We make teaching and light-automation equipment, sold through dealers to colleges, laboratories and small workshops.
They ask for a six-axis desktop robot arm, which we want to add to the range.

1. Volume is 200 a year. It is a middle-priced product: cost counts, but not ahead of easy repair.
2. It carries 1.9 kg, gripper included and counted at the tool face, at full reach.
3. Reach from the base's turning axis to the tool face is at least 550 mm.
4. It picks with the tool pointing straight down, tool face 100 mm above the bench, from 300 to 500 mm from the base axis and over at least 300° round it.
5. It swings a quarter turn about its base in 2.5 s, loaded.
6. If power fails or the stop button is pressed, neither arm nor load may fall.
7. It finds its reference positions by itself after switch-on.
8. The tool face follows ISO 9409-1-25-4-M4. The base bolts down with M6 and fits an area of 400 x 200 mm.
9. It weighs at most 15 kg, without the control cabinet.
10. It runs from our existing cabinet: six stepper drivers on 24 V, 198 W; a separate switched 24 V output of 1 A; 5 V signal inputs; no encoder inputs. All leads unplug at the arm.
11. It works indoors, dry, in light dust, four hours a day, 250 days a year, for five years.
12. Dealers repair it with hand tools. Wearing parts should be catalogue items where possible.
13. We have a general machine shop, and suppliers for castings, sheet work, mouldings, printed plastics, forgings, grinding, heat treatment and finishing.

The designer's answer:

## What 1.9 kg at full reach asks

The links are 64.2 mm from J1 to J2, 305 to J3, 222.6 to J5 and 36.3 to the tool face: 628 mm in all. Stretched level, the payload alone puts 1.9 x 9.81 x 0.564 = 10.5 Nm on J2. With the links I estimate 24.0 Nm on J2 and 6.7 Nm on J3. The J2 gearbox is rated at 25 Nm, so 1.0 Nm is left, and that margin decides the layout.

## Keeping mass off the shoulder

| Choice | Taken | Alternative | Why it loses |
|---|---|---|---|
| J1 motor | Upright behind the turret, with a belt | Under the axis | Raises the shoulder by the gearmotor's 90 mm, away from the bench it picks from |
| Upper arm | One plate, 60 x 12.7 | Two cheeks | A second strip weighs 0.63 kg and adds 0.94 Nm to J2 |
| J3 motor | 81 mm from J2 | At the elbow | 0.805 kg moved out by 224 mm adds 1.8 Nm; dropping chain and sprocket returns only about 0.6 |
| J3 transmission | Duplex 05B chain | 12.7 mm L belt | Rated pull is 12 / 0.018 = 667 N; such a belt is allowed about 110 N |
| J5 motor | Behind the elbow | At the wrist | Its 290 g body, 289 mm further out, adds 0.82 Nm before it has a gearbox |

The single plate is strong enough. Its most stressed section, beside the J3 motor's opening, has a modulus of about 3,450 mm³, so 24 Nm gives 7 MPa. The 40 Nm peak, tripled for the screw holes' edges, gives 35, against about 95 for 6061-T6 in fatigue.

## Six axes, torque against need

The motor column is holding torque times ratio, before losses.

| Axis | Need, Nm | Motor x ratio, Nm | Rated, Nm | Speed, °/s | Carried by |
|---|---|---|---|---|---|
| J1 | 6.6 | 0.39 x 40 = 15.6 | 10 | 60 | two 32009 taper bearings |
| J2 | 24.0 | 1.24 x 50 = 62 | 25 | 45 | two 30206 |
| J3 | 6.7 | 0.39 x 50 = 19.5 | 12 | 45 | 30204 and needle thrust set |
| J4 | 0.7 | 0.14 x 38.4 = 5.4 | 2.5 | 70 | two needle cups, two thrust sets |
| J5 | 0.7 | 0.44 x 9.5 = 4.2 | 2 | 90 | 30203 and thrust set |
| J6 | small if the load is centred | 0.125 x 19.2 = 2.4 | 1.5 | 120 | its gearbox |

The J1 figure is a ceiling: about 8 kg, all taken at 0.628 m, accelerated at 2.1 rad/s². For J4 and J5 the need is the payload on its 36.3 mm lever.

The J2 gearmotor sits on the joint's axis and drives the spindle by a 5 x 32 key. At the 40 Nm peak the key presses the spindle at about 120 MPa, and at over 200 when the brake drops. 6061 yields at 276, so this one spindle is of 7075-T6.

## The elbow's chain pull

Two 14-tooth sprockets give 1:1. The centres are 224 mm, 28 whole pitches, so both sprockets run in phase and the tension stays even from tooth to tooth.

At the 17 Nm peak the chain pulls 946 N. A sprocket hung on the gearbox's 10 mm shaft would put that 27 mm from the gearbox's face: 261 MPa of bending, on bearings usually allowed 100 to 200 N. So the drive sprocket has a journal on each side and runs between two 6803 bearings, one in a block screwed to the arm and one in a cap on that block. The gearbox gives torque only. At rated torque each bearing carries 334 N.

## Reaching the wrist through the forearm

The J4 shaft is hollow, and the J5 motor's Tr8 x 8 screw passes through it. The screw's nut moves a carrier on two 5 mm rods, and the carrier pulls a belt round a 15-tooth pulley. The ±105° of J5 take 44.5 mm of travel. The J6 gearbox lies inside the wrist housing, and its motor stands out behind.

## Pieces for 200 arms a year

This volume does not repay moulds or casting patterns, and cast housings would still need their bearing seats bored.

| Pieces | Material | Process, and what it asks |
|---|---|---|
| Base layers, platform, upper arm, slides, wrist support | 6061-T6 | Milled from plate; inner corners take a cutter's radius |
| J2, J4, forearm and J6 housings | 6061-T6 | Milled from thick plate, block or bar; both J4 needle seats bored in one pass |
| Turret, J1 and J3 spindles, J4 hub, wrist bearing cap | 6061-T6 | Turned; mating diameters cut in one chucking where they must agree |
| J2 spindle | 7075-T6 | Turned, keyway broached |
| J3 shaft | 42CrMo4 | Turned from heat-treated bar, keyways milled |
| J3 drive sprocket, J4 shaft nut, wrist shaft | C45 | Turned, then milled or drilled; the sprocket's keyway is broached and its journals are ground |
| J4 shaft, idler post | 16MnCr5 | Turned, case-hardened and ground, because needles run on them |
| J4 bracket | S235, 3 mm | Laser-cut, one bend, zinc plated |
| Five covers and spacers | PA12 | Printed from powder; bosses and wire duct are built in |

Motors, gearboxes, brakes, rolling bearings, belts, chain, guide rods, switches and connectors are bought.

## Looms over five joints

The base cover carries nine sockets with two to ten pins, each count once, so that no lead fits another's socket. The brakes have the three-pin one, with one return for both. Each joint from J1 to J5 is crossed by a free loop, held by a clip or tie at both ends, so no plug is pulled. From cover to platform the loop is 360 mm long, where the taut way at the end of travel needs 280. The main loom takes J1 and J2 in one loop of 745 mm, part of which lies on the bench. This loop and the 445 mm one over J3 and J4 are still to be tried at the ends of travel.

## Building it, and getting back in

The turret, J1 spindle and platform go together first, then the upper base layer, the J1 drive and the lower layer. The J2 spindle and gearmotor follow. The upper arm is built on the bench with its elbow bearing and chain, and screwed on. Then come the elbow, the J5 motor with the hollow shaft, the finished forearm and wrist, and last the harness.

To tension the chain, the dealer props the forearm, takes off the arm cover (twelve screws), eases the screws of the bearing block and the motor slide, and turns two jack screws. The J1 belt is reached from under the base, the J4 belt by drawing off the forearm.

## Against the brief

| Need | Verdict |
|---|---|
| 1 Volume, cost | No product-specific moulds or dies; not costed, which has to be done for 200 a year |
| 2 Payload | To be tested: by estimate J2 carries 24.0 of 25 Nm, before the changes under need 6. When the arm is stretched, the controller takes 1.2 s to bring J2 to 45°/s, and as long to stop it: with all the mass taken at 0.564 m the inertia is 1.4 kg m², which needs 0.9 of the 1.0 Nm left. A load centred over 50 mm ahead of the tool face exceeds the rating even at rest; during these ramps, with 0.1 Nm left, the limit is about 5 mm. The J6 gearbox's own bearings carry the payload, and their rating is to be checked |
| 3 Reach | Met, 628 mm against 550 |
| 4 Picking | Met: J2 38° and J3 129° at 300 mm, 24° and 69° at 500 mm, within their 130° and 144°; J5 needs 45° of its 105°; J1 turns 340° |
| 5 Quarter turn | Met by calculation once J1 has the stronger belt of need 11: 1.5 s at 60°/s, plus 0.5 s for the ramps |
| 6 No fall | J2 and J3 hold their 24.0 and 6.7 Nm: the brakes give 75 and 20 Nm. That exceeds the joints' peak ratings of 40 and 17 Nm, so both need gearboxes with an emergency-stop rating above the brakes' torque, and a stop at speed is to be tested. Missed at J4, J5 and J6, which have no brake and may sag. Each needs a small spring brake, and J6's also a longer forearm, which its motor now clears by only 11 mm; the three may draw the 0.4 A left of the 1 A, and J2's new gearbox must carry the added mass and length. The gripper, not part of this arm, must keep its grip without power |
| 7 Reference | Met in the hardware, one switch on each axis; a homing order that keeps the arm clear of base and bench is to be tested |
| 8 Interfaces | M6 met, and the tool face with its holes, recess and rim in size; the standard's fits must still go on the drawing. The plate that carries the J6 switch's tab is 50 mm across, against the standard's 31.5 for the rim, so it stands 3 mm behind the face. Base met, 334 x 160 mm of 400 x 200 without plugs, which have 66 mm left. The loom lies outside that area: in the pose drawn it reaches 250 mm from J1's axis, and how far it sweeps in others is to be tested; whether it may lie there is for the buyer to say |
| 9 Mass | To be weighed once changed: 12.25 kg plus 0.48 for the two brakes; a sum over the pieces gives 13.3, which leaves 1.7 for the changes asked for here |
| 10 Cabinet | Met for 24 V, the brakes' 0.6 of 1 A, the switches' 5 V and leads that unplug. All joints at rated torque and speed deliver 49 W; the draw from the 198 W supply is to be tested. A swapped lead can leave J2 too weak to hold the arm or open the brakes, so no two of the arm's nine sockets have the same number of pins. At the cabinet's end a swap stays possible. Each lead is to be marked there with its socket's name, but a mark does not prevent it: we must ask the buyer whether keyed plugs can be fitted there |
| 11 Duty | Missed at the belts, otherwise to be tested. At rated torque the belts pull 206 N (J1), 110 (J4) and 165 (J5), well over catalogue values, so all three need stronger belts and pulleys, and perhaps more room. The J5 ball bushes run close to their rating, so their life over 5,000 hours has to be worked out, and larger ones fitted if it falls short. The taper and needle bearings are unsealed, so dust is a risk and they need seals |
| 12 Repair | Met only once there are ready-fitted sets. Hand tools and a face spanner do the work, but pressed-in bearings would need a press. We therefore have to sell such bearings ready fitted in their housings or on their shafts, at a higher price. These sets, J1 wheel, J4 hub, drive sprocket, J4 shaft and idler post are our own spares |

Without encoders, lost steps go unnoticed until the next homing. Only J5 has a stop pin, at one end; elsewhere the controller limits travel. J1 to J4 need fixed stops at both ends, J4 to spare its looms. Their strength and room have to be worked out: on a pin as far out as J2's trip screw, 34.5 mm, J2's motor alone, with 62 Nm before losses, can press up to 1,800 N, before the moving arm's blow. On the first arm, J1 must be run slowly to -170° to see that the shoulder's looms stay out of the gaps by its motor.

The model below still lacks the fixed stops, the gearboxes, brakes and longer forearm under need 6, and the belts, pulleys and seals under need 11. All must be made before release.

design.py (build123d, millimetres) builds the pieces and their assembly, and ends with product, the parts list, where each made piece names the folder of its shop programs. Part 1 of 5:

FILE: design.py
"""Six-axis desktop robot arm: machined aluminium links, geared steppers, belt and chain stages, printed covers."""

import math
from collections import namedtuple
from functools import cache
from itertools import groupby

from build123d import *


X, Y, Z = Vector(1, 0, 0), Vector(0, 1, 0), Vector(0, 0, 1)
BOTH = (-1, 1)
ABOVE, BELOW = (Align.CENTER, Align.CENTER, Align.MIN), (Align.CENTER, Align.CENTER, Align.MAX)


def aim(at, z, x=None):
    """A place whose z axis, and x axis if given, point these ways."""
    return Location(Plane(origin=at, x_dir=x, z_dir=z))


def circle_of(count, pcd, start=0):
    return [Rot(0, 0, start + 360 * k / count) * Pos(pcd / 2, 0, 0) for k in range(count)]


def radial(radius, z=0, angle=0):
    """A place that looks outward from the z axis."""
    return Rot(0, 0, angle) * aim((radius, 0, z), X)


# ---------------------------------------------------------------- axes

J2_X, J2_Z, UPPER_ARM, FOREARM, FLANGE_X = 64.2, 169.8, 305, 222.6, 36.3
POSE = {"J1": 52, "J2": 115.3, "J3": 80.3, "J4": -77, "J5": -8, "J6": 52}
TRAVEL = {"J1": (-170, 170), "J2": (0, 130), "J3": (1, 144), "J4": (-165, 165), "J5": (-105, 105), "J6": (-150, 150)}

# Each link's x axis runs along it.
BASE = Rot(0, 0, -POSE["J1"])
SHOULDER = Pos(J2_X, 0, J2_Z)
ARM = SHOULDER * Rot(0, -POSE["J2"], 0)
ELBOW = ARM * Pos(UPPER_ARM, 0, 0) * Rot(0, POSE["J3"], 0)
FORE = ELBOW * Rot(90 + POSE["J4"], 0, 0)
WRIST = FORE * Pos(FOREARM, 0, 0) * Rot(0, 0, POSE["J5"])

# ---------------------------------------------------------------- stock, fits and standard parts

PLATE, BLOCK = 12.7, 38.1  # half-inch plate, inch-and-a-half bar
HALF = BLOCK / 2
LEAD_IN = 0.5
PRESS, NEEDLE_PRESS = 0.06, 0.04  # interference of a taper bearing's cup and a drawn cup in aluminium, on diameter
SNUG, SLIDE, PILOT = 0.014, 0.02, 0.06  # a k6 journal, on which its screws can still draw a cone along; play of a shaft and a spigot
DRAW = 0.3  # the journals of J2, J3 and J5 end this far short of their cones' backs, so that the screws over them set the preload
PITCH = {2.5: 0.45, 3: 0.5, 4: 0.7, 5: 0.8, 6: 1.0}
CLEAR = {2.2: 2.6, 2.5: 2.9, 3: 3.4, 4: 4.5, 5: 5.5, 6: 6.6}
COUNTERBORE = {3: 6, 4: 7.5, 6: 11}
HEAD = {2.5: 4.5, 3: 5.5, 4: 7, 5: 8.5, 6: 10}
HEX_KEY = {2.5: 2, 3: 2.5, 4: 3, 5: 4, 6: 5}
NUT = {4: (7, 3.2), 5: (8, 4.7)}  # across flats, height
SINK = 2.24  # a countersunk head's diameter, in threads
CAP, FLAT, BUTTON, BOLT, GRUB, TAPPING = "ISO4762", "ISO10642", "ISO7380", "ISO4017", "ISO4026", "TAPPING"
WASHER, BUTTON_H = 0.8, 0.55  # an M4 washer's thickness; a button head's height, in threads

Taper = namedtuple("Taper", "code bore od width cone cup race roller rollers grams")  # race: the cup's smallest radius
T32009, T30206 = Taper("32009", 45, 75, 20, 20, 15.5, 31.6, 7, 22, 340), Taper("30206", 30, 62, 17.25, 16, 14, 24.8, 7.5, 16, 230)
T30204, T30203 = Taper("30204", 20, 47, 15.25, 14, 12, 18.2, 6.3, 14, 125), Taper("30203", 17, 40, 13.25, 12, 11, 15.5, 5.4, 14, 80)
Thrust = namedtuple("Thrust", "code bore od washer width grams")
AXK3552, NTA1625 = Thrust("AXK3552", 35, 52, 1, 4, 30), Thrust("NTA-1625", 25.4, 39.7, 0.8, 3.6, 15)
THRUST_NEEDLE, THRUST_BED = 2, NTA1625.od + 0.3
THICK_WASHER = 1.6  # TRB-1625, stiff enough to bridge the ends of the J4 needle cups
Needle = namedtuple("Needle", "code bore od width needles grams")
B1616, HK1612 = Needle("B-1616", 25.4, 31.75, 25.4, 24, 42), Needle("HK1612", 16, 22, 12, 22, 12)
TIP_BEARING_OD, TIP_BEARING_W = 16, 5  # 688
Ball = namedtuple("Ball", "code bore od width inner outer shoulder lip")  # inner, outer: where its rings face each other; shoulder, lip: their abutments
B6803 = Ball("6803", 17, 26, 5, 19.9, 20.3, 19.5, 24)
BALL_PRESS = 0.01  # a ground k5 journal in its inner ring
BUSH_OD, BUSH_L, ROD_D, ROD_L = 10, 15, 5, 100  # LM5UU on hardened rod
DOWEL_D, DOWEL_L, DOWEL_SEAT, DOWEL_LEAD_IN = 4, 12, 7, 0.3  # ISO 8734, how deep it is pressed in, and the chamfer on its holes
DOWEL_SLOT = 5  # the second pin of a pair stands in a slot of this length
SHIM_OD, SHIM_T = 55, 1  # DIN 988; the pack is made up to give the J1 bearings their preload

Key = namedtuple("Key", "w length floor hub")  # DIN 6885 A; floor and hub: the keyways' floors, from the axis
KEY_3X10, KEY_3X16, KEY_5X32 = Key(3, 10, 2.2, 5.4), Key(3, 16, 2.2, 5.4), Key(5, 32, 4, 9.3)
SHAFT_D = 8  # with a 3 mm key, as these gearboxes are sold: one size over DIN 6885
J3_SHAFT_D, SPROCKET_KEY, ELBOW_KEY = 10, Key(3, 16, 3.2, 6.4), Key(3, 28, 3.2, 6.4)  # the long key bears in aluminium

# A gearmotor's origin is its mounting face, and its output shaft points along z; leads is the angle at which its socket lies.
Gearmotor = namedtuple("Gearmotor", "frame length box_d box_l flange pilot pcd screw shaft shaft_l key key_z tail ratio leads")
MOTOR = {
    "J1": Gearmotor(42.3, 40, 42, 46, 4, 22, 34, 4, SHAFT_D, 31, KEY_3X16, 21.5, 12, 10, 270),
    "J2": Gearmotor(57, 56, 60, 49, 8, 35, 47, 4, 14, 40, KEY_5X32, 22.5, 22, 50, 0),
    "J3": Gearmotor(42.3, 40, 42, 53, 4, 22, 34, 4, J3_SHAFT_D, 31, SPROCKET_KEY, 21.5, 16, 50, 270),
    "J4": Gearmotor(28, 49, 28, 32, 3, 14, 22, 3, 6, 24, None, 0, 0, 13.73, 270),
    "J6": Gearmotor(35.2, 27, 32, 34, 2, 16, 26, 3, 6, 16.5, None, 0, 0, 19.2, 180),
}
J5_MOTOR = Gearmotor(42.3, 48, 0, 0, 0, 22, 31 * math.sqrt(2), 3, 8, 202, None, 0, 11, 1, 0)  # NEMA 17 face, Tr8 x 8 screw
Brake = namedtuple("Brake", "d length bore screws leads")
BRAKE = {"J2": Brake(57, 27, 9, (47, 33.4), 90), "J3": Brake(37, 22, 7, (31, 31), 270)}
PLUG_PITCH, PLUG_T, PLUG_L, PLUG_STAND, HEADER_WALL, HEADER_RIM = 2.5, 4, 10, 6, 0.9, 3  # XH plugs and headers
LEAD, NUT_D, NUT_FLATS, NUT_T, NUT_BARREL, NUT_L, NUT_PCD = 8, 22, 10.5, 3.5, 10.2, 15, 16
KNOB_D, KNOB_L = 22, 14

Tooth = namedtuple("Tooth", "pitch land back depth tip root width")  # land, back: inside and outside the pitch line
XL = Tooth(5.08, 0.254, 0.78, 1.27, 1.39, 2.57, 9.5)
GROOVE_R, GROOVE_DEPTH, GROOVE_FLANK = 1.05, 1.75, 25  # XL grooves with a round floor
TEETH = {"J1 wheel": 60, "J3": 14, "J4 hub": 28, "J4": 10, "XL": 15}


def pitch_radius(tooth, teeth):
    return tooth.pitch * teeth / (2 * math.pi)


class Belt(namedtuple("Belt", "tooth teeth r1 r2")):
    """An endless belt round a wheel of pitch radius r1 at the origin and one of r2 along x."""

    @property
    def centres(self):
        b = self.tooth.pitch * self.teeth - math.pi * (self.r1 + self.r2)
        return (b + math.sqrt(b * b - 8 * (self.r1 - self.r2) ** 2)) / 4

    @property
    def slope(self):
        return math.asin((self.r1 - self.r2) / self.centres)

    @property
    def run(self):
        return self.centres * math.cos(self.slope)

    def phase(self, at, wheel_at):
        """How far along the loop a tooth lies, given the first wheel, which has a groove on its x axis."""
        way = (at.inverse() * wheel_at).x_axis.direction
        return (math.pi / 2 - self.slope - math.atan2(way.Y, way.X)) * self.r1 % self.tooth.pitch

    def second_wheel(self, at, wheel_at):
        """The other wheel's place, with its grooves on the belt's teeth."""
        turn = math.pi / 2 - self.slope - (self.phase(at, wheel_at) - self.run) / self.r2
        return at * Pos(self.centres, 0, 0) * Rot(0, 0, math.degrees(turn))

    def point(self, s, h):
        """The point s along the loop and h outside the pitch line."""
        top, wrap = math.pi / 2 - self.slope, self.r2 * (math.pi - 2 * self.slope)
        if s < 0:
            x, r, angle, straight = 0, self.r1, top - s / self.r1, 0
        elif s < self.run:
            x, r, angle, straight = 0, self.r1, top, s
        elif s < self.run + wrap:
            x, r, angle, straight = self.centres, self.r2, top - (s - self.run) / self.r2, 0
        elif s < 2 * self.run + wrap:
            x, r, angle, straight = self.centres, self.r2, -top, s - self.run - wrap
        else:
            x, r, angle, straight = 0, self.r1, -top - (s - 2 * self.run - wrap) / self.r1, 0
        return x + (r + h) * math.cos(angle) + straight * math.sin(angle), (r + h) * math.sin(angle) - straight * math.cos(angle)


BELT = {
    "J1": Belt(XL, 90, pitch_radius(XL, TEETH["J1 wheel"]), pitch_radius(XL, TEETH["XL"])),
    "J4": Belt(XL, 42, pitch_radius(XL, TEETH["J4 hub"]), pitch_radius(XL, TEETH["J4"])),
    "J5": Belt(XL, 75, pitch_radius(XL, TEETH["XL"]), HK1612.od / 2 + XL.depth + XL.land),
}
XL_FACE, XL_FLANGE, J4_PULLEY_HUB = 10.5, 1, 9

# The elbow's roller chain, to ISO 606, breaks at 7.8 kN and pulls 0.95 kN at peak torque. Inner and outer are the widths of an inner link.
Chain = namedtuple("Chain", "code pitch roller inner outer plate height pin width rows links")
CHAIN = Chain("05B-2", 8, 5, 3, 4.77, 0.75, 7.1, 2.31, 14.3, (-2.82, 2.82), 70)
# A whole number of pitches keeps both sprockets in phase: the ratio and the chain's tension then stay even from tooth to tooth.
CHAIN_CENTRES = (CHAIN.links - TEETH["J3"]) / 2 * CHAIN.pitch
SPROCKET_R = CHAIN.pitch / 2 / math.sin(math.pi / TEETH["J3"])
SPROCKET_OD, SPROCKET_T, SPROCKET_HUB, SPROCKET_L = 39.2, 2.7, 26, 18
SPROCKET_FACE = CHAIN.rows[1] + SPROCKET_T / 2

# V-size roller lever switch: x runs toward the roller, y toward the lever, from the body's middle.
SWITCH_L, SWITCH_H, SWITCH_T = 27.8, 15.9, 10.3
SWITCH_HOLES = [(-11.1, 5.15), (11.1, -5.15)]
SWITCH_TABS = {"open": (-31, 3.5), "closed": (-31, -2.5), "common": (-22, -10.5)}  # where the wires leave
LEVER_L, LEVER_SWING, ROLLER_D, LEVER_PRESS = 33, 6, 4.8, 3.2  # it trips after 2.1, and lies flat after 3.5
LEVER = Pos(-10.5, 8.4, 0) * Rot(0, 0, LEVER_SWING)
ROLLER = (LEVER * Pos(LEVER_L, 3.4, 0)).position
ROLLER_STAND = ROLLER_D / 2 - LEVER_PRESS  # from a trip's face to the free roller's centre


def switch_at(roller, along, lever):
    """A switch's place, given its roller's."""
    return aim(roller, along.cross(lever), along) * Pos(-ROLLER)


# ---------------------------------------------------------------- base and J1

BASE_R, BASE_TAIL, BASE_TAIL_W, BASE_TOP = 76.2, 176, 104, 2 * PLATE
BENCH_HOLES, BENCH_SINK = [(x, s * y) for x, y in ((38, 55), (-160, 42)) for s in BOTH], 0.7
SPACER_HOLES = [(x, s * y) for x, y in ((-2, 68), (-70, 46), (-131, 35)) for s in BOTH]
BELT_ROOM = (53, 20)  # radii round the wheel and the pulley
TRAY_L, TRAY_W, TRAY_RIM, TRAY_FLOOR, TRAY_R = 73, 160, 10, 6.7, 9
TRAY_POCKET, TONGUE_L, TONGUE_W, TONGUE_PLAY = (54, 104), 16, 56, 0.4
COVER_L, COVER_WALL, COVER_R = 72, 2, 8
COVER_SIDE, COVER_CROWN = [(79.5, TRAY_RIM), (77.5, 50), (70.5, 93.5)], 99  # half width and height up each end
COVER_HOLES = [(s * 28, t * 60) for s in BOTH for t in BOTH]
COVER_SEAT = 84
COVER_CLIP_X, STRIP_Z = 20, 86  # the harness is clipped to a ribbed boss just behind its hole
CABLE_HOLE_D, CABLE_HOLE_Y, CABLE_HOLE_Z = 20, -42, 48
GX_HOLE, PIN_PCD, PIN_TAIL = 16.6, 7.6, 12  # GX16 panel socket
MOTOR_PINS = {"J1": 5, "J2": 4, "J3": 6, "J4": 9, "J5": 7, "J6": 10}  # four are wired; all nine sockets differ in count, so that no lead fits a wrong one
BRAKE_PINS = 3  # the second is the return of both brakes
SOCKETS = {"J1": (44, 34), "J2": (-44, 34), "J3": (-22, 34), "J4": (0, 34), "J5": (22, 34), "J6": (11, 60), "brakes": (-33, 60), "signals": (-11, 60), "power": (33, 60)}
STRIP_POLES, STRIP_PITCH, STRIP_W, STRIP_H, STRIP_WEB, STRIP_WIRE_Z = 8, 10, 16.5, 13, 2.5, 7
TURRET_R, TURRET_SINK, TURRET_TOP, TURRET_PCD = 44.45, 2, 86.5, 82
TURRET_Z = BASE_TOP - TURRET_SINK
PLATFORM_Z, PLATFORM_R, PLATFORM_NOSE, PLATFORM_PCD, PLATFORM_PILOT = 87, 45, 62, 30, 14
J1_LOW, J1_FOOT_D, J1_BELT_Z = 26, 56, 6.85  # the lower cone's back, the spindle's foot, the belt's middle
WHEEL_T, WHEEL_PILOT, WHEEL_PCD = 10, 20, 40
SLIDE_W, SLIDE_T, SLIDE_SLOT, SLIDE_SCREWS = 60, 6.35, 46, (15, 25)
JACK_L = 20
JACK_X = SLIDE_SCREWS[0] + 2 + JACK_L  # a jack screw's tip bears on the shank of a slide screw
PULLEY_WAY = (48, 41)  # the opening under a motor slide
POST_T, POST_W, POST_H, J1_TRIP_R, J1_TRIP_OUT = 8, 30, 48, 53, 5.5

BASE_PLATE_AT = BASE * Pos(0, 0, PLATE)
TRAY_AT = BASE * Pos(-BASE_TAIL - TRAY_L / 2, 0, 0)
STRIP_AT = TRAY_AT * aim((-14, 0, STRIP_Z), -Z, Y)  # under the roof, so that the cover is wired on the bench
SOCKET_AT = {name: TRAY_AT * aim((COVER_WALL - COVER_L / 2, y, z), -X, -Y) for name, (y, z) in SOCKETS.items()}
TURRET_AT = BASE * Pos(0, 0, TURRET_Z)
PLATFORM_AT = Pos(0, 0, PLATFORM_Z)
J1_BEARING_AT = [Pos(0, 0, PLATFORM_Z - SHIM_T - T32009.width), aim((0, 0, J1_LOW + T32009.width), -Z)]
J1_DOWEL_AT = PLATFORM_AT * Pos(-PLATFORM_PCD / 2, 0, 0)
WHEEL_AT = Pos(0, 0, J1_BELT_Z - WHEEL_T / 2)
J1_FOOT_Z = J1_BELT_Z + WHEEL_T / 2
J1_SPINDLE_AT = Pos(0, 0, J1_FOOT_Z)
J1_BELT_AT = BASE * aim((0, 0, J1_BELT_Z), -Z, -X)
J1_PULLEY_AT = BELT["J1"].second_wheel(J1_BELT_AT, WHEEL_AT)
J1_SLIDE_AT = BASE * aim((-BELT["J1"].centres, 0, BASE_TOP + SLIDE_T), -Z, X)
J1_OUTPUT_AT = J1_PULLEY_AT * Pos(0, 0, J1_BELT_Z - BASE_TOP - SLIDE_T)
J1_HOME = BASE * Rot(0, 0, TRAVEL["J1"][1])
POST_AT = J1_HOME * Pos(J1_TRIP_R + (SWITCH_T + POST_T) / 2, -ROLLER.X, BASE_TOP)

# ---------------------------------------------------------------- shoulder and J2

HOUSING_R, HOUSING_Y, HOUSING_HEEL, HOUSING_TOE = 42.5, 2, -28, 85
HOUSING_BACK = HOUSING_Y + BLOCK
SCALLOP_R, SCALLOP_TOP, J2_SEAT = 25, 144, 15.5
WIRE_WAY = (33, 131)  # x and z of the hole for the J2 switch's wires
J2_CONES = (HOUSING_Y + J2_SEAT - T30206.width, HOUSING_BACK - J2_SEAT + T30206.width)
J2_FLANGE_D, J2_FLANGE_SINK, J2_PCD = 60, 5, 42
# Between the cones, one set screw bears on the key and one on the shaft beside it, so that the arm passes upright without play.
# The key's flank in the spindle sees 120 MPa at peak torque and 210 when the brake drops, so the spindle is of 7075-T6.
J2_LOCK_Z = HOUSING_Y + HALF - J2_CONES[0] - DRAW
RING_D, RING_T, RING_PCD = 42, 4, 23
MOUNT_W, MOUNT_T, MOUNT_FLOOR, MOUNT_ROOM, MOUNT_SCREWS, MOUNT_SPIGOT = 64, 13, 6, 58, 26, 1.2
MOUNT_RIM, MOUNT_RECESS = 2, 1
SUPPORT_T, SUPPORT_R, SUPPORT_RISE, SUPPORT_FOOT, SUPPORT_SLIT = 9.5, 37, 4.5, 86, 1
SUPPORT_WAIST = (87, 126)  # x and z up to which the front edge keeps back, to pass the J1 motor
SUPPORT_HOLE, SUPPORT_HOLE_D, SUPPORT_SCREWS, CLAMP_SCREW_Z = (43.5, 120.5), 11, (7.5, 53), 33.5

HOUSING_AT = SHOULDER * Pos(0, HOUSING_Y, 0)
J2_BEARING_AT = [HOUSING_AT * aim((0, J2_SEAT, 0), -Y), HOUSING_AT * aim((0, BLOCK - J2_SEAT, 0), Y)]
J2_SPINDLE_AT = SHOULDER * aim((0, J2_CONES[0] + DRAW, 0), Y, Z)
RING_AT = SHOULDER * aim((0, J2_CONES[0], 0), -Y, Z)
MOUNT_AT = HOUSING_AT * aim((0, -MOUNT_T, 0), Y, X)
J2_OUTPUT_AT = SHOULDER * aim((0, HOUSING_Y - MOUNT_T, 0), Y, Z)
SUPPORT_AT = SHOULDER * aim((0, -PLATFORM_R, 0), -Y, X)

# ---------------------------------------------------------------- upper arm and J3

ARM_Y, ARM_W, ARM_HUB_R, ARM_EYE = 48, 60, 38.1, 20
ARM_BOSS_D, ARM_BOSS_H, ARM_BOSS_BLEND = 54, 4, 3
J3_MOTOR_X = UPPER_ARM - CHAIN_CENTRES
ARM_HOLE_Z = 26.5
ARM_COVER_HOLES = [(x, s * z) for x, z in ((52, 3.5), *[(x, ARM_HOLE_Z) for x in (75, 135, 196, 270, UPPER_ARM)]) for s in BOTH]
ARM_TIE_HOLES = [*[(189.5, 0, s * ARM_HOLE_Z) for s in BOTH], (268, 0, 14)]
ARM_SPACER_T, ARM_SPACER_WALL, ARM_COVER_T, J3_CHAIN_Y = 23, 7, 2.5, 68.7
ARM_COVER_L = CHAIN_CENTRES + 3  # room to take the chain up
ARM_COVER_CLEAR = 3.6  # ISO 273 coarse for M3: the long prints shrink unevenly
J2_TRIP_R, J2_HOME_ANGLE = 34.5, 270  # the J2 switch's roller lies under the axis
CUP_T, CUP_FLOOR, CUP_PCD, CUP_SINK = 10, 2, 52.2, 0.2  # the screws' heads lie under the thrust washer's seat
ELBOW_BACK, ELBOW_R, ELBOW_PILOT, ELBOW_PILOT_H = 26, 31.75, 20, 2
J3_THRUST_Y = ARM_Y - CUP_T - AXK3552.width
J3_CONE_Y = ARM_Y - CUP_T + CUP_FLOOR + T30204.width
J3_SKIRT_R, J3_SKIRT_H, J3_RELIEF = 29, 3, 4.2  # a shield round the thrust set; room for the J4 trip screw
RETAINER_D, RETAINER_T, RETAINER_PCD, RETAINER_BORE = 28, 3, 15, J3_SHAFT_D + 0.2
J3_SHAFT_END, J3_KEYS, J3_SHAFT_SCREW_Z = 56, {ELBOW_KEY: 13.5, SPROCKET_KEY: 47}, 16
# The drive sprocket runs between two ball bearings, in a block and its cap. They lead the chain's pull into the arm, and the gearbox gives torque only.
DRIVE_GAP, DRIVE_FLOAT = 2 * (J3_CHAIN_Y - ARM_Y - PLATE), 0.4  # between the bearings; their end play
DRIVE_W, DRIVE_EYE_T, DRIVE_EYE_D, DRIVE_CAP_D = 24, 6.35, PULLEY_WAY[1] - TONGUE_PLAY, 34  # the block's eye slides in the arm's opening
DRIVE_NECK_X, DRIVE_NECK_D, DRIVE_NECK_H = 12, 30, 3.2  # the neck from eye to block passes under the teeth
DRIVE_LEDGE_X, DRIVE_LEDGE_H, DRIVE_CAP_SCREW, DRIVE_CAP_GRIP = 33, 3, (26.5, 6), 2.2  # the pull presses the cap's end on a ledge
DRIVE_FOOT, DRIVE_FOOT_H, DRIVE_SCREWS_X, DRIVE_TRAVEL = (37, 69), 11.5, (46, 59), 6
DRIVE_WASHER = 1  # an M5 washer's thickness

ARM_AT = ARM * Pos(0, ARM_Y, 0)
ARM_SPACER_AT = ARM * aim((UPPER_ARM - ARM_COVER_L / 2, ARM_Y + PLATE, 0), Y, X)
ARM_COVER_AT = ARM_SPACER_AT * Pos(0, 0, ARM_SPACER_T)
CUP_AT = ARM * aim((UPPER_ARM, ARM_Y - CUP_T, 0), Y, X)
J3_BEARING_AT = CUP_AT * Pos(0, 0, CUP_FLOOR)
J3_SPINDLE_AT = ELBOW * aim((0, ELBOW_BACK, 0), Y, X)
J3_THRUST_AT = ELBOW * aim((0, ARM_Y - CUP_T, 0), -Y, X)
RETAINER_AT = ELBOW * aim((0, J3_CONE_Y, 0), Y, X)
J3_WHEEL_AT = ELBOW * aim((0, J3_CHAIN_Y, 0), Y, X)
J3_CHAIN_AT = ARM * aim((UPPER_ARM, J3_CHAIN_Y, 0), Y, -X)
J3_SLIDE_AT = ARM * aim((J3_MOTOR_X, ARM_Y - SLIDE_T, 0), Y, X)
J3_OUTPUT_AT = J3_SLIDE_AT * Rot(0, 0, POSE["J3"])
J3_PINION_AT = J3_OUTPUT_AT * aim((0, 0, J3_CHAIN_Y - ARM_Y + SLIDE_T), -Z, X)
DRIVE_BLOCK_AT = J3_SLIDE_AT * Pos(0, 0, SLIDE_T + PLATE)
DRIVE_CAP_AT = DRIVE_BLOCK_AT * Pos(0, 0, DRIVE_GAP)
DRIVE_BEARING_AT = [DRIVE_BLOCK_AT * aim((0, 0, 0), -Z), DRIVE_CAP_AT]

# ---------------------------------------------------------------- elbow and J4

ELBOW_REAR, ELBOW_FRONT, EAR_T = -17, 37, 6.5
EAR_FLAT_SCREW, EAR_CAP_SCREW = 26, (11.5, 23.5)
J4_SWITCH_PAD, J4_SWITCH_ANGLE, J4_ROLLER, J4_TRIP_LEAD = 4.5, 140, (-21.2, -2), 5.5
MOTOR_BLOCK_T, FINGER_W, FINGER_END, BOSS_D, BOSS_H = 11, 8, 46, 7, 5
MOTOR_BLOCK_SCREW_Y = 14.5  # their holes pass beside the needle cups' seat
BRACKET_T, BRACKET_W, BRACKET_REAR, BRACKET_X, BRACKET_NOSE, BRACKET_BEND = 3, 40, -13, 24.5, 17.5, 2.5
BRACKET_SLOT, BRACKET_EYE = (-1.5, 1), MOTOR["J4"].pilot + 0.3  # the gearmotor slides down to tension its belt, and up to slacken it
BRACKET_Z = -HALF - MOTOR_BLOCK_T - BOSS_H
TUBE_BORE, TUBE_BORE_L, TUBE_REAR, TUBE_FRONT, TUBE_FLAT = 19, 76, -36, 73.5, 12.2
TUBE_NOSE, TUBE_NOSE_BORE, TUBE_RELIEF = 16, 10, (18.4, 1.5)  # the forearm's seat; the groove behind the thread
DIMPLE_D, DIMPLE = 4.1, 1.8  # set screws stand this deep in the shaft, so that mount and forearm can neither turn nor slide off
J5_MOUNT_R, J5_MOUNT_X, J5_MOUNT_SCREW_X, J4_TRIP_X = 25.4, -42, -31, -24.5
HUB_X, HUB_L, J4_BELT_X = ELBOW_FRONT + THICK_WASHER + THRUST_NEEDLE + NTA1625.washer, 12.6, 46.5
J4_NUT_X = 49.7  # the nut lies in the hub and preloads both thrust sets; the hub's screws then lock the setting, and the forearm shuts the nut in
J4_NUT_THREAD, J4_NUT_PITCH, J4_NUT_D, J4_NUT_T = 20, 1, 36, 6
SPANNER_HOLES, SPANNER_HOLE_D = circle_of(4, 29), 3.2  # in the nut's face, for a hinged face spanner with 3 mm pins, whose legs pass the shaft's nose
HUB_SEAT_L = J4_NUT_X - HUB_X

MOTOR_BLOCK_AT = ELBOW * Pos(0, 0, -HALF)
BRACKET_AT = ELBOW * Pos(BRACKET_X, 0, BRACKET_Z)
J4_MOTOR_AT = ELBOW * aim((BRACKET_X, 0, -BELT["J4"].centres), X, Z)
J4_NEEDLE_AT = [ELBOW * aim((ELBOW_REAR + LEAD_IN, 0, 0), X), ELBOW * aim((ELBOW_FRONT - LEAD_IN, 0, 0), -X)]
J4_THRUST_AT = [ELBOW * aim((ELBOW_REAR, 0, 0), -X), ELBOW * aim((ELBOW_FRONT, 0, 0), X)]
TUBE_AT = FORE * aim((TUBE_REAR, 0, 0), X, Z)
J5_MOUNT_AT = FORE * aim((J5_MOUNT_X, 0, 0), X, Z)
KNOB_AT = J5_MOUNT_AT * Pos(0, 0, -J5_MOTOR.length - 0.5)
HUB_AT = FORE * aim((HUB_X, 0, 0), X, Z)
J4_NUT_AT = FORE * aim((J4_NUT_X, 0, 0), X, Z)
J4_BELT_AT = ELBOW * aim((J4_BELT_X, 0, 0), X, -Z)
J4_PULLEY_AT = BELT["J4"].second_wheel(J4_BELT_AT, HUB_AT)
J4_OUTPUT_AT = J4_PULLEY_AT * Pos(0, 0, BRACKET_X - J4_BELT_X)

# ---------------------------------------------------------------- forearm and J5

FORE_REAR, FORE_FRONT, FORE_W, FORE_CORNER = 56, 160, 44.45, 5
FORE_BEVEL = (5, 9)  # the front corners, along and across
FORE_SCREWS_X = (61, 69)
POCKET_REAR, POCKET_FRONT, POCKET_W, POCKET_ROOF, POCKET_R = 74, 154, 32, 13, 5.5
ROD_Y, ROD_Z = 9, -12.5
CARRIER_L, CARRIER_W, CARRIER_TOP, CARRIER_BOTTOM, CARRIER_MID = 20, 31, 11.5, -18.7, (POCKET_REAR + POCKET_FRONT) / 2
SLED_L, SLED_TOP, SLED_CORNER, BUSH_GAP = 28, -6.3, 2.6, 2  # two bushes on each rod bear the belt's tilting pull
JAW_Y, JAW_STEP_Y, JAW_STEP_Z, JAW_END_Z, JAW_SCREW_Z = 13.1, 10.8, -24.8, -35, -22.2
CLAMP_L, CLAMP_T, CLAMP_TOP, CLAMP_RIB_W, CLAMP_RIB_H = 16, 5.5, -19.5, 2, 1.45
J5_BELT_Z = -29.75
IDLER_X = FOREARM - BELT["J5"].centres
IDLER_REAR, IDLER_FRONT, IDLER_W, IDLER_T = -12, 8, 39, 5  # the sliding block, from the idler's axis
IDLER_SEAT, IDLER_LOCK, IDLER_SLOT = 4, (-4, 16.7), 3  # its thickness under the post; its lock screws, clear of the belt; its travel
GUIDE_W, GUIDE_H, GUIDE_FRONT = 8, 4.5, 4  # its tongue
IDLER_POST_L, IDLER_HEAD_D, IDLER_HEAD_T = 12.2, 20, 1.2
BEAM_REAR, BEAM_T, BEAM_EDGE, BEAM_HOLES_X = 101, 15.9, 4, (117, 135)
BEAM_TOP = HALF + BEAM_T
BEAM_RECESS = (134, 198, -7, 3)  # the J5 switch's bed: from x, to x, from y, depth
BEAM_DOWELS_X = (106, 148)
J5_ROLLER, J5_TRIP_LEAD = (-30.6, 22), 5.6
STOP_D, STOP_R, STOP_ANGLE, STOP_GROOVE = 3, 24.4, 50, 4.2  # a pin on the wrist stops it before the J5 switch's lever lies flat
SHELL_REAR, SHELL_H, SHELL_WALL, LID_T = 54.5, 18, 2.4, 2.5
DUCT_FRONT, DUCT_T, DUCT_TAB, DUCT_TOP = 149, 6, (60, 76), 11
SHELL_SCREW_Y, SHELL_CHIN = 19, 10
CHIN_OPENING_R = 27.2  # ends the curved wall on a land of 1.5 where it meets the cover

FORE_AT = FORE * Pos(FORE_REAR, 0, 0)
CARRIER_AT = FORE * Pos(CARRIER_MID - math.radians(POSE["J5"]) * BELT["J5"].r1, 0, 0)
NUT_AT = CARRIER_AT * aim((-CARRIER_L / 2, 0, 0), -X, Z)
CLAMP_AT = CARRIER_AT * Pos(0, JAW_STEP_Y, JAW_STEP_Z)
BUSH_AT = [CARRIER_AT * aim((t * BUSH_GAP / 2, s * ROD_Y, ROD_Z), t * X) for t in BOTH for s in BOTH]
ROD_AT = [FORE * aim((FORE_FRONT - ROD_L, s * ROD_Y, ROD_Z), X) for s in BOTH]
TIP_BEARING_AT = FORE * aim((FORE_FRONT - TIP_BEARING_W, 0, 0), X)
IDLER_AT = FORE * Pos(IDLER_X, 0, -HALF)
IDLER_POST_AT = IDLER_AT * aim((0, 0, -IDLER_SEAT), -Z, X)
BEAM_AT = FORE * Pos(FOREARM, 0, HALF)
BEAM_DOWEL_AT = [FORE * aim((x, 0, HALF), -Z) for x in BEAM_DOWELS_X]
SHELL_AT = FORE * Pos(FOREARM, 0, -HALF)
J5_BELT_AT = FORE * aim((FOREARM, 0, J5_BELT_Z), -Z, -X)
J5_PULLEY_AT = WRIST * aim((0, 0, J5_BELT_Z), -Z, X)

# ---------------------------------------------------------------- wrist and J6

WRIST_TOP, WRIST_BOTTOM, WRIST_CORNER = 17.8, -18.5, 6
J6_FACE_X = MOTOR["J6"].box_l - HALF - 0.1
CAP_Z, CAP_T, CAP_SPIGOT, CAP_PCD = 36.4, 7.5, 2, 10
CAGE_ROOM_D, CAGE_ROOM, CAP_RECESS_D = 34, 2, 37  # the 30203's cage stands out past its cup: Da, Ca and Db of DIN 5418
CAP_RECESS, J5_TRIP_Z = 1.25, 4.25  # the cone's back and the trip screw, above the cap's rim
J5_CUP_Z = CAP_Z + CAP_RECESS - T30203.width
STUB_D, STUB_T, STUB_PILOT, STUB_PILOT_H, STUB_COLLAR = 38, 3, 12, 1.2, 14  # the wrist shaft's flange
TOOL_X, TOOL_HUB_D, TOOL_D, TOOL_T, TOOL_FLATS, TOOL_SCREW_Z = 20, 32, 50, 3, 33, 6
TOOL_PCD, TOOL_RIM, TOOL_PILOT, TOOL_PILOT_H, TOOL_DOWEL = 25, 31.5, 16, 4, 4  # holes, rim and recess of ISO 9409-1-25-4-M4
TOOL_RIM_H = 3  # the plate with the tab stands this far behind the tool face, and still passes the forearm at J5's ends
TOOL_TAB_R, TOOL_TAB_W, TOOL_TAB_ANGLE = 30, 9, 60  # a tab on the far corner trips the J6 switch
J6_SWITCH_X, J6_SWITCH_Z, J6_LEVER_L, J6_LEVER_Z = -1, -2.5, 47, 6.4  # the last: where the tab lies flat on the pressed lever

J5_THRUST_AT = WRIST * aim((0, 0, WRIST_TOP + NTA1625.width), -Z)
J5_BEARING_AT = WRIST * Pos(0, 0, J5_CUP_Z)
STOP_AT = WRIST * Rot(0, 0, STOP_ANGLE) * Pos(STOP_R, 0, WRIST_TOP)
J5_TRIP_ANGLE = math.degrees(math.atan2(J5_ROLLER[1], J5_ROLLER[0])) - J5_TRIP_LEAD - TRAVEL["J5"][1]
CAP_AT = WRIST * Pos(0, 0, CAP_Z) * Rot(0, 0, J5_TRIP_ANGLE)
STUB_AT = WRIST * aim((0, 0, WRIST_BOTTOM), -Z, X)
J6_MOTOR_AT = WRIST * aim((J6_FACE_X, 0, 0), X, Y)
J6_OUTPUT_AT = J6_MOTOR_AT * Rot(0, 0, 180 - TOOL_TAB_ANGLE + POSE["J6"] - TRAVEL["J6"][1])
TOOL_AT = J6_OUTPUT_AT * Pos(0, 0, TOOL_X - J6_FACE_X)

# ---------------------------------------------------------------- switches and cable clips

J4_SWITCH_Y = -HALF - J4_SWITCH_PAD - SWITCH_T / 2
J3_HOME = ARM * Pos(UPPER_ARM, 0, 0) * Rot(0, TRAVEL["J3"][1], 0)
SWITCH_AT = {
    "J1": J1_HOME * switch_at((J1_TRIP_R, 0, PLATFORM_Z - J1_TRIP_OUT - 5 * BUTTON_H - ROLLER_STAND), Y, Z),
    "J2": SHOULDER * switch_at((0, HOUSING_BACK + SWITCH_T / 2, -J2_TRIP_R - HEAD[4] / 2 - ROLLER_STAND), X, Z),
    "J3": J3_HOME * switch_at((ELBOW_FRONT - FINGER_W + 2, ARM_Y - SWITCH_T / 2, -HALF - MOTOR_BLOCK_T - ROLLER_STAND), -X, Z),
    "J4": ELBOW * Pos(J4_ROLLER[0], J4_SWITCH_Y, J4_ROLLER[1]) * Rot(0, -J4_SWITCH_ANGLE, 0) * switch_at((0, 0, 0), X, Z),
    "J5": BEAM_AT * switch_at((*J5_ROLLER, BEAM_T - BEAM_RECESS[3] + SWITCH_T / 2), X, Y),
    "J6": WRIST * aim((J6_SWITCH_X, -(FORE_W + SWITCH_T) / 2, J6_SWITCH_Z), -Y, X),
}
SWITCH_SIDE = {"J1": -1, "J2": -1, "J3": -1, "J4": 1, "J5": 1, "J6": 1}  # the side that its screws' heads lie on
WIRE_D, WRAP_D, WRAP = 1.4, 14, "#cdd5e4 plastic"
WRAP_LEAD, WRAP_EDGE, THIN_WRAP_D = 18, 1.2, 11
CLIP_W, CLIP_T = 10, 1.2
ClipSize = namedtuple("ClipSize", "piece d reach")  # reach: from the cable to the screw
LOOM_CLIP, LEAD_CLIP = ClipSize("Cable clip", WRAP_D, 17), ClipSize("Lead clip", 7, 11.5)
CLIP_Y = ARM_Y + PLATE / 2 - LOOM_CLIP.reach
COVER_CLIP = Vector(COVER_CLIP_X, CABLE_HOLE_Y, CABLE_HOLE_Z + WRAP_D / 2 + CLIP_T)
HEEL = Vector(HOUSING_HEEL - J2_X, 0, PLATFORM_Z + PLATE + 1 - J2_Z)
HOUSING_SLOPE = math.degrees(math.atan(HEEL.Z / HEEL.X) + math.asin(HOUSING_R / HEEL.length))
# A clip lies on its place, with the screw toward x and the cable along y.
Clip = namedtuple("Clip", "size link at")
CLIPS = {
    "cover": Clip(LOOM_CLIP, "base", TRAY_AT * aim(COVER_CLIP, -Z, Y)),
    "plate": Clip(LOOM_CLIP, "base", BASE * Pos(-80, 48, BASE_TOP) * Rot(0, 0, 155)),
    "platform": Clip(LOOM_CLIP, "shoulder", PLATFORM_AT * Pos(-24, -25, PLATE) * Rot(0, 0, 120)),
    "housing": Clip(LOOM_CLIP, "shoulder", SHOULDER * Pos(HEEL) * Rot(0, -HOUSING_SLOPE, 0) * aim((33, 13, 0), Z, Y)),
    "arm foot": Clip(LOOM_CLIP, "upper arm", ARM * aim((128, CLIP_Y, -ARM_W / 2), -Z, Y)),
    "arm head": Clip(LOOM_CLIP, "upper arm", ARM * aim((176, CLIP_Y, -ARM_W / 2), -Z, Y)),
    "forearm rear": Clip(LOOM_CLIP, "forearm", FORE * aim((101, FORE_W / 2, -6), Y, X) * Rot(0, 0, -60) * Pos(-LOOM_CLIP.reach, 0, 0)),
    "support": Clip(LEAD_CLIP, "shoulder", aim((77, -PLATFORM_R - SUPPORT_T, 125), -Y, -X)),
    "elbow": Clip(LEAD_CLIP, "elbow", MOTOR_BLOCK_AT * aim((32, 26.5, -MOTOR_BLOCK_T), -Z, -Y)),
    "forearm front": Clip(LEAD_CLIP, "forearm", FORE * aim((138, FORE_W / 2, 12), Y, -Z)),
}
TIE_W, TIE_T, TIE_HEAD, TIE_TAIL_LEAN = 2.5, 1, (5, 3.6, 4.7), 28
# A tie's place lies on its motor's axis, with the bundle that it holds toward x and aside along y; tail is what is left uncut.
Tie = namedtuple("Tie", "link at motor on_barrel bundle aside tail")
TIES = {
    "J3 gearbox": Tie("upper arm", J3_SLIDE_AT * Pos(0, 0, -16) * Rot(0, 0, -65), MOTOR["J3"], True, 3.6, 0, 0),
    "J3 motor": Tie("upper arm", J3_SLIDE_AT * Pos(0, 0, -85) * Rot(0, 0, -90), MOTOR["J3"], False, 5.6, -11, 0),
    "J4 motor": Tie("elbow", J4_MOTOR_AT * aim((0, 0, -47), -Z, -Y), MOTOR["J4"], False, 6.4, 0, 42),
    "J5 motor": Tie("forearm", J5_MOUNT_AT * Pos(0, 0, -28) * Rot(0, 0, 180), J5_MOTOR, False, 4.8, 0, 0),
    "J6 motor": Tie("wrist", J6_MOTOR_AT * Pos(0, 0, -53), MOTOR["J6"], False, 5.6, 0, 0),
}
LINKS = ["base", "shoulder", "upper arm", "elbow", "forearm", "wrist", "flange"]

# ---------------------------------------------------------------- screws

# Socket screws are plated alloy steel, class 10.9 or 12.9. Set, tension and preload screws, those of the J3 drive cap, and the J4 shaft nut go in with threadlocker.
# A place is the screw's seat, with z out of its head; grip runs from there to the tapped piece's face.
Screws = namedtuple("Screws", "standard d length grip body places")


def gearbox_holes(motor):
    return circle_of(4, motor.pcd, 45 if motor in (J5_MOTOR, MOTOR["J6"]) else 0)


def gearbox_seats(joint, at, wall):
    return [at * p * aim((0, 0, wall), Z) for p in gearbox_holes(MOTOR[joint])]


def slide_seats(at):
    return [at * aim((s * SLIDE_SCREWS[0], t * SLIDE_SCREWS[1], -WASHER), -Z) for s in BOTH for t in BOTH]


def jack_seats(at):
    return [at * aim((-JACK_X, s * SLIDE_SCREWS[1], SLIDE_T / 2), -X) for s in BOTH]


def clip_seats(*names):
    return [CLIPS[name].at * Pos(CLIPS[name].size.reach, 0, 2 * CLIP_T) for name in names]


def clip_screws(*names):
    return Screws(BUTTON, 4, 8, 2 * CLIP_T, CLIPS[names[0]].link, clip_seats(*names))


def on_key(at, length, key=KEY_3X16, z=0):
    return [at * radial(key.floor + key.w + length, z)]


SCREWS = {
    "Spacer screw": Screws(FLAT, 6, 20, PLATE, "base", [BASE * aim((x, y, 0), -Z) for x, y in SPACER_HOLES]),
    "Tray screw": Screws(FLAT, 6, 20, PLATE, "base", [BASE * aim((TONGUE_L / 2 - BASE_TAIL, s * 16, 0), -Z) for s in BOTH]),
    "Base cover screw": Screws(CAP, 4, 80, COVER_SEAT - PLATE, "base", [TRAY_AT * Pos(x, y, COVER_SEAT) for x, y in COVER_HOLES]),
    "Strip screw": Screws(TAPPING, 2.2, 9.5, STRIP_WEB, "base", [STRIP_AT * Pos(s * 3 * STRIP_PITCH, 0, STRIP_WEB) for s in BOTH]),
    "Turret screw": Screws(FLAT, 4, 20, PLATE - TURRET_SINK, "base", [BASE_PLATE_AT * p * aim((0, 0, 0), -Z) for p in circle_of(8, TURRET_PCD)]),
    "Post screw": Screws(FLAT, 4, 20, PLATE, "base", [POST_AT * aim((0, s * 9, -PLATE), -Z) for s in BOTH]),
    "J1 gearbox screw": Screws(FLAT, 4, 12, SLIDE_T, "base", gearbox_seats("J1", J1_SLIDE_AT, SLIDE_T)),
    "J1 slide screw": Screws(CAP, 4, 16, SLIDE_T + WASHER, "base", slide_seats(J1_SLIDE_AT)),
    "J1 jack screw": Screws(CAP, 3, JACK_L, JACK_X - SLIDE_W / 2, "base", jack_seats(J1_SLIDE_AT)),
    "J1 pulley screw": Screws(GRUB, 4, 5, 0, "J1 output", on_key(J1_PULLEY_AT, 5)),
    "Wheel screw": Screws(FLAT, 4, 20, WHEEL_T, "shoulder", [WHEEL_AT * p * aim((0, 0, 0), -Z) for p in circle_of(4, WHEEL_PCD)]),
    "Platform screw": Screws(FLAT, 6, 25, PLATE, "shoulder", [PLATFORM_AT * p * Pos(0, 0, PLATE) for p in circle_of(4, PLATFORM_PCD, 45)]),
    "J1 trip screw": Screws(BUTTON, 5, 12, J1_TRIP_OUT, "shoulder", [PLATFORM_AT * aim((J1_TRIP_R, 0, -J1_TRIP_OUT), -Z)]),
    "Foot screw": Screws(FLAT, 6, 25, PLATE, "shoulder", [PLATFORM_AT * aim((x, y, 0), -Z) for x, y in ((-8, 32), (17, 30), (38, 18))]),
    "Toe screw": Screws(CAP, 6, 25, 15, "shoulder", [PLATFORM_AT * aim((PLATFORM_NOSE + 15, y, PLATE / 2), X) for y in (10, 31)]),
    "Support screw": Screws(FLAT, 6, 20, SUPPORT_T, "shoulder", [PLATFORM_AT * aim((x, -PLATFORM_R - SUPPORT_T, PLATE / 2), -Y) for x in SUPPORT_SCREWS]),
    "Support clamp screw": Screws(CAP, 4, 16, 9 + SUPPORT_SLIT / 2, "shoulder", [SUPPORT_AT * aim((-9, CLAMP_SCREW_Z, SUPPORT_T / 2), -X)]),

    "J2 gearbox screw": Screws(FLAT, 4, 12, MOUNT_FLOOR, "shoulder", gearbox_seats("J2", MOUNT_AT, MOUNT_FLOOR)),
    "J2 mount screw": Screws(CAP, 4, 45, 33.5, "shoulder", [MOUNT_AT * Pos(s * MOUNT_SCREWS, t * MOUNT_SCREWS, MOUNT_T + 33.5) for s in BOTH for t in BOTH]),
    "Ring screw": Screws(FLAT, 3, 10, RING_T + DRAW, "upper arm", [RING_AT * p * Pos(0, 0, RING_T) for p in circle_of(6, RING_PCD, 30)]),
    "J2 key screw": Screws(GRUB, 5, 6, -0.1, "upper arm", on_key(J2_SPINDLE_AT, 6, KEY_5X32, J2_LOCK_Z)),
    "J2 shaft screw": Screws(GRUB, 5, 8, -0.1, "upper arm", [J2_SPINDLE_AT * radial(MOTOR["J2"].shaft / 2 + 8, J2_LOCK_Z, 90)]),
    "Arm screw": Screws(FLAT, 4, 20, PLATE + ARM_BOSS_H - J2_FLANGE_SINK, "upper arm", [ARM_AT * aim((0, PLATE + ARM_BOSS_H, 0), Y, X) * p for p in circle_of(8, J2_PCD)]),
    "J2 trip screw": Screws(CAP, 4, 10, 0, "upper arm", [ARM_AT * Rot(0, TRAVEL["J2"][1] - J2_HOME_ANGLE, 0) * aim((J2_TRIP_R, 0, 0), -Y)]),
    "J3 gearbox screw": Screws(FLAT, 4, 12, SLIDE_T, "upper arm", gearbox_seats("J3", J3_SLIDE_AT, SLIDE_T)),
    "J3 slide screw": Screws(CAP, 4, 16, SLIDE_T + WASHER, "upper arm", slide_seats(J3_SLIDE_AT)),
    "Jack screw": Screws(CAP, 3, JACK_L, JACK_X - SLIDE_W / 2, "upper arm", jack_seats(J3_SLIDE_AT)),
    "Cup screw": Screws(FLAT, 3, 20, CUP_T - CUP_SINK, "upper arm", [CUP_AT * p * aim((0, 0, CUP_SINK), -Z) for p in circle_of(6, CUP_PCD)]),
    "Arm cover screw": Screws(BUTTON, 3, 30, ARM_SPACER_T + ARM_COVER_T, "upper arm", [ARM_AT * aim((x, PLATE + ARM_SPACER_T + ARM_COVER_T, z), Y) for x, z in ARM_COVER_HOLES]),
    "J3 block screw": Screws(CAP, 5, 20, DRIVE_FOOT_H + DRIVE_WASHER, "upper arm", [DRIVE_BLOCK_AT * Pos(x, 0, DRIVE_FOOT_H + DRIVE_WASHER) for x in DRIVE_SCREWS_X]),
    "J3 cap screw": Screws(CAP, 4, 10, DRIVE_CAP_GRIP, "upper arm", [DRIVE_CAP_AT * Pos(DRIVE_CAP_SCREW[0], s * DRIVE_CAP_SCREW[1], DRIVE_CAP_GRIP) for s in BOTH]),
    "Elbow sprocket screw": Screws(GRUB, 4, 6, 0, "elbow", on_key(J3_WHEEL_AT, 6, SPROCKET_KEY, SPROCKET_L / 2)),
    "J3 shaft screw": Screws(GRUB, 3, 3, -1, "elbow", on_key(J3_SPINDLE_AT, 3, ELBOW_KEY, J3_SHAFT_SCREW_Z)),
    "Retainer screw": Screws(CAP, 2.5, 10, RETAINER_T + DRAW, "elbow", [RETAINER_AT * p * Pos(0, 0, RETAINER_T) for p in circle_of(4, RETAINER_PCD, 45)]),
    "Ear flat screw": Screws(FLAT, 4, 14, EAR_T, "elbow", [ELBOW * aim((0, ELBOW_BACK - EAR_T, s * EAR_FLAT_SCREW), -Y) for s in BOTH]),
    "Ear cap screw": Screws(CAP, 4, 10, 2.7, "elbow", [ELBOW * aim((s * EAR_CAP_SCREW[0], ELBOW_BACK - 2.7, t * EAR_CAP_SCREW[1]), -Y) for s in BOTH for t in BOTH]),
    "Motor block screw": Screws(CAP, 4, 10, 4.5, "elbow", [MOTOR_BLOCK_AT * aim((x, s * MOTOR_BLOCK_SCREW_Y, -4.5), -Z) for x, s in ((5, -1), (5, 1), (30, -1))]),
    "Bracket screw": Screws(CAP, 3, 10, BRACKET_T, "elbow", [ELBOW * aim((x, s * 11, BRACKET_Z - BRACKET_T), -Z) for x in (-7, 15) for s in BOTH]),
    "J4 gearbox screw": Screws(BOLT, 3, 8, BRACKET_T, "elbow", gearbox_seats("J4", J4_MOTOR_AT, BRACKET_T)[1:]),  # three, clear of the bend; a spanner reaches them behind the pulley
    "J4 pulley screw": Screws(GRUB, 3, 4, 0, "J4 output", [J4_PULLEY_AT * radial(r + 4, -(XL_FACE + J4_PULLEY_HUB) / 2 - XL_FLANGE, a) for r, a in ((2.5, 0), (3, 90))]),
    "J5 motor screw": Screws(CAP, 3, 16, 12, "forearm", [J5_MOUNT_AT * p * Pos(0, 0, 12) for p in circle_of(4, J5_MOTOR.pcd, 45)]),
    "J5 mount screw": Screws(GRUB, 4, 12, -2.8, "forearm", [J5_MOUNT_AT * radial(B1616.bore / 2 - DIMPLE + 12, J5_MOUNT_SCREW_X - J5_MOUNT_X, a) for a in (0, 90)]),
    "J4 trip screw": Screws(CAP, 4, 6, -0.1, "forearm", [J5_MOUNT_AT * radial(J5_MOUNT_R, J4_TRIP_X - J5_MOUNT_X, J4_TRIP_LEAD - TRAVEL["J4"][0])]),
    "Hub screw": Screws(GRUB, 4, 6, -4.5, "forearm", [HUB_AT * radial(TUBE_FLAT + 6, HUB_SEAT_L / 2, a) for a in (0, 90)]),
    "Forearm screw": Screws(GRUB, 4, 12, -1, "forearm", [FORE * Pos(x, 0, TUBE_NOSE / 2 - DIMPLE + 12) for x in FORE_SCREWS_X]),
    "Rod screw": Screws(GRUB, 3, 4, -1, "forearm", [FORE * aim(((POCKET_FRONT + FORE_FRONT) / 2, s * ROD_Y, ROD_Z - ROD_D / 2 - 4), -Z) for s in BOTH]),
    "Tip bearing screw": Screws(GRUB, 3, 10, -1.05, "forearm", [FORE * aim(((POCKET_FRONT + FORE_FRONT) / 2, 0, -TIP_BEARING_OD / 2 - 10), -Z)]),
    "Idler lock screw": Screws(CAP, 3, 10, IDLER_T, "forearm", [IDLER_AT * aim((IDLER_LOCK[0], s * IDLER_LOCK[1], -IDLER_T), -Z) for s in BOTH]),
    "Idler tension screw": Screws(GRUB, 3, 8, 1.5, "forearm", [IDLER_AT * aim((IDLER_LOCK[0] - 1.5 - 8, s * IDLER_LOCK[1], -IDLER_T / 2), -X) for s in BOTH]),  # their tips bear on the lock screws
    "Idler post screw": Screws(FLAT, 4, 20, IDLER_POST_L + IDLER_HEAD_T, "forearm", [IDLER_POST_AT * Pos(0, 0, IDLER_POST_L + IDLER_HEAD_T)]),
    "Wrist support screw": Screws(CAP, 4, 16, 10.2, "forearm", [FORE * Pos(x, s * 9, HALF + 10.2) for x in (110, 127) for s in BOTH]),
    "Forearm cover screw": Screws(BUTTON, 3, 25, SHELL_H + LID_T, "forearm", [FORE * aim((x, s * SHELL_SCREW_Y, -HALF - SHELL_H - LID_T), -Z) for x in (105, 146) for s in BOTH]),
    "Forearm lid screw": Screws(TAPPING, 2.2, 9.5, LID_T, "forearm", [FORE * aim((x, s * SHELL_SCREW_Y, -HALF - SHELL_H - LID_T), -Z) for x in (67, 177, 206) for s in BOTH]),
    "Nut screw": Screws(BUTTON, 3, 10, NUT_T, "J5 carrier", [NUT_AT * p * Pos(0, 0, NUT_T) for p in circle_of(2, NUT_PCD, 90)]),
    "Belt clamp screw": Screws(FLAT, 3, 10, CARRIER_W / 2 - JAW_STEP_Y, "J5 carrier", [CARRIER_AT * aim((s * 4, CARRIER_W / 2, JAW_SCREW_Z), Y) for s in BOTH]),
    "J5 pulley screw": Screws(GRUB, 4, 5, 0, "wrist", on_key(J5_PULLEY_AT, 5)),
    "Cap screw": Screws(FLAT, 3, 16, CAP_T + CAP_SPIGOT + DRAW, "wrist", [CAP_AT * p * Pos(0, 0, CAP_T) for p in circle_of(3, CAP_PCD, 60)]),
    "J5 trip screw": Screws(CAP, 4, 20, 13.5, "wrist", [CAP_AT * radial(FORE_W / 2 + 13.5, J5_TRIP_Z)]),
    "Wrist shaft screw": Screws(FLAT, 3, 8, STUB_T, "wrist", [STUB_AT * Pos(s * 4.5, t * 14, STUB_T) for s in BOTH for t in BOTH]),
    "J6 gearbox screw": Screws(FLAT, 3, 8, HALF - J6_FACE_X, "wrist", gearbox_seats("J6", J6_MOTOR_AT, HALF - J6_FACE_X)),
    "Flange screw": Screws(GRUB, 4, 12, -1.5, "flange", [TOOL_AT * radial(r + 12, TOOL_SCREW_Z, a) for r, a in ((2.5, 0), (3, 90))]),  # the first bears on the shaft's flat
    "Base clip screw": Screws(TAPPING, 3.5, 9.5, 2 * CLIP_T, "base", clip_seats("cover")),
    "Plate clip screw": clip_screws("plate"),
    "Platform clip screw": clip_screws("platform"),
    "Housing clip screw": clip_screws("housing"),
    "Support clip screw": clip_screws("support"),
    "Arm clip screw": clip_screws("arm foot", "arm head"),
    "Elbow clip screw": clip_screws("elbow"),
    "Forearm clip screw": clip_screws("forearm rear", "forearm front"),
    **{f"{joint} switch screw": Screws(BUTTON, 3, 16, SWITCH_T, link, [SWITCH_AT[joint] * aim((x, y, side * SWITCH_T / 2), side * Z) for x, y in SWITCH_HOLES])
       for (joint, side), link in zip(SWITCH_SIDE.items(), LINKS)},
}

# ---------------------------------------------------------------- turned profiles
# Corners (radius, z), anticlockwise from the foot of the bore; a third number is a chamfer or, if negative, a fillet.

TURRET_SEATS = (J1_LOW + T32009.width - TURRET_Z, PLATFORM_Z - SHIM_T - T32009.width - TURRET_Z)
TURRET_H, TURRET_SEAT_R, TURRET_NECK_R = TURRET_TOP - TURRET_Z, (T32009.od - PRESS) / 2, 34
TURRET_PROFILE = [(TURRET_SEAT_R, 0, LEAD_IN), (TURRET_R, 0, LEAD_IN), (TURRET_R, TURRET_H, LEAD_IN), (TURRET_SEAT_R, TURRET_H, LEAD_IN),
                  (TURRET_SEAT_R, TURRET_SEATS[1]), (TURRET_NECK_R, TURRET_SEATS[1]), (TURRET_NECK_R, TURRET_SEATS[0]), (TURRET_SEAT_R, TURRET_SEATS[0])]

J1_JOURNAL = ((T32009.bore + SNUG) / 2, J1_LOW - J1_FOOT_Z, PLATFORM_Z - J1_FOOT_Z)
J1_SPINDLE_PROFILE = [(0, -6), ((WHEEL_PILOT - PILOT) / 2, -6, LEAD_IN), ((WHEEL_PILOT - PILOT) / 2, 0), (J1_FOOT_D / 2, 0, LEAD_IN), (J1_FOOT_D / 2, J1_JOURNAL[1], LEAD_IN),
                      (J1_JOURNAL[0], J1_JOURNAL[1]), (J1_JOURNAL[0], J1_JOURNAL[2], LEAD_IN), ((PLATFORM_PILOT - PILOT) / 2, J1_JOURNAL[2]),
                      ((PLATFORM_PILOT - PILOT) / 2, J1_JOURNAL[2] + 5, LEAD_IN), (0, J1_JOURNAL[2] + 5)]

WHEEL_R = BELT["J1"].r1 - XL.land
WHEEL_PROFILE = [(WHEEL_PILOT / 2, 0), (WHEEL_R, 0), (WHEEL_R, WHEEL_T), (WHEEL_PILOT / 2, WHEEL_T, LEAD_IN)]

J2_BORE_R, J2_JOURNAL_R, J2_JOURNAL_L = MOTOR["J2"].shaft / 2, (T30206.bore + SNUG) / 2, J2_CONES[1] - J2_CONES[0] - DRAW
J2_SPINDLE_L = ARM_Y + J2_FLANGE_SINK - J2_CONES[0] - DRAW
J2_SPINDLE_PROFILE = [(J2_BORE_R, 0, LEAD_IN), (J2_JOURNAL_R, 0, LEAD_IN), (J2_JOURNAL_R, J2_JOURNAL_L), (J2_FLANGE_D / 2, J2_JOURNAL_L, LEAD_IN),
                      (J2_FLANGE_D / 2, J2_SPINDLE_L, LEAD_IN), (J2_BORE_R, J2_SPINDLE_L, LEAD_IN)]

RING_PROFILE = [(7.5, 0), (RING_D / 2, 0, LEAD_IN), (RING_D / 2, RING_T, LEAD_IN), (7.5, RING_T)]

CUP_SEAT_R = (T30204.od - PRESS) / 2
CUP_PROFILE = [(19.5, 0, LEAD_IN), (ARM_W / 2, 0), (ARM_W / 2, CUP_T), (CUP_SEAT_R, CUP_T, 0.3), (CUP_SEAT_R, CUP_FLOOR), (19.5, CUP_FLOOR)]

J3_FLANGE_T, J3_JOURNAL_R, J3_SPINDLE_L = J3_THRUST_Y - ELBOW_BACK, (T30204.bore + SNUG) / 2, J3_CONE_Y - DRAW - ELBOW_BACK
J3_PILOT_TOP = J3_FLANGE_T + AXK3552.width  # the thrust set's pilot keeps Ca of DIN 5418 free for the 30204's cage
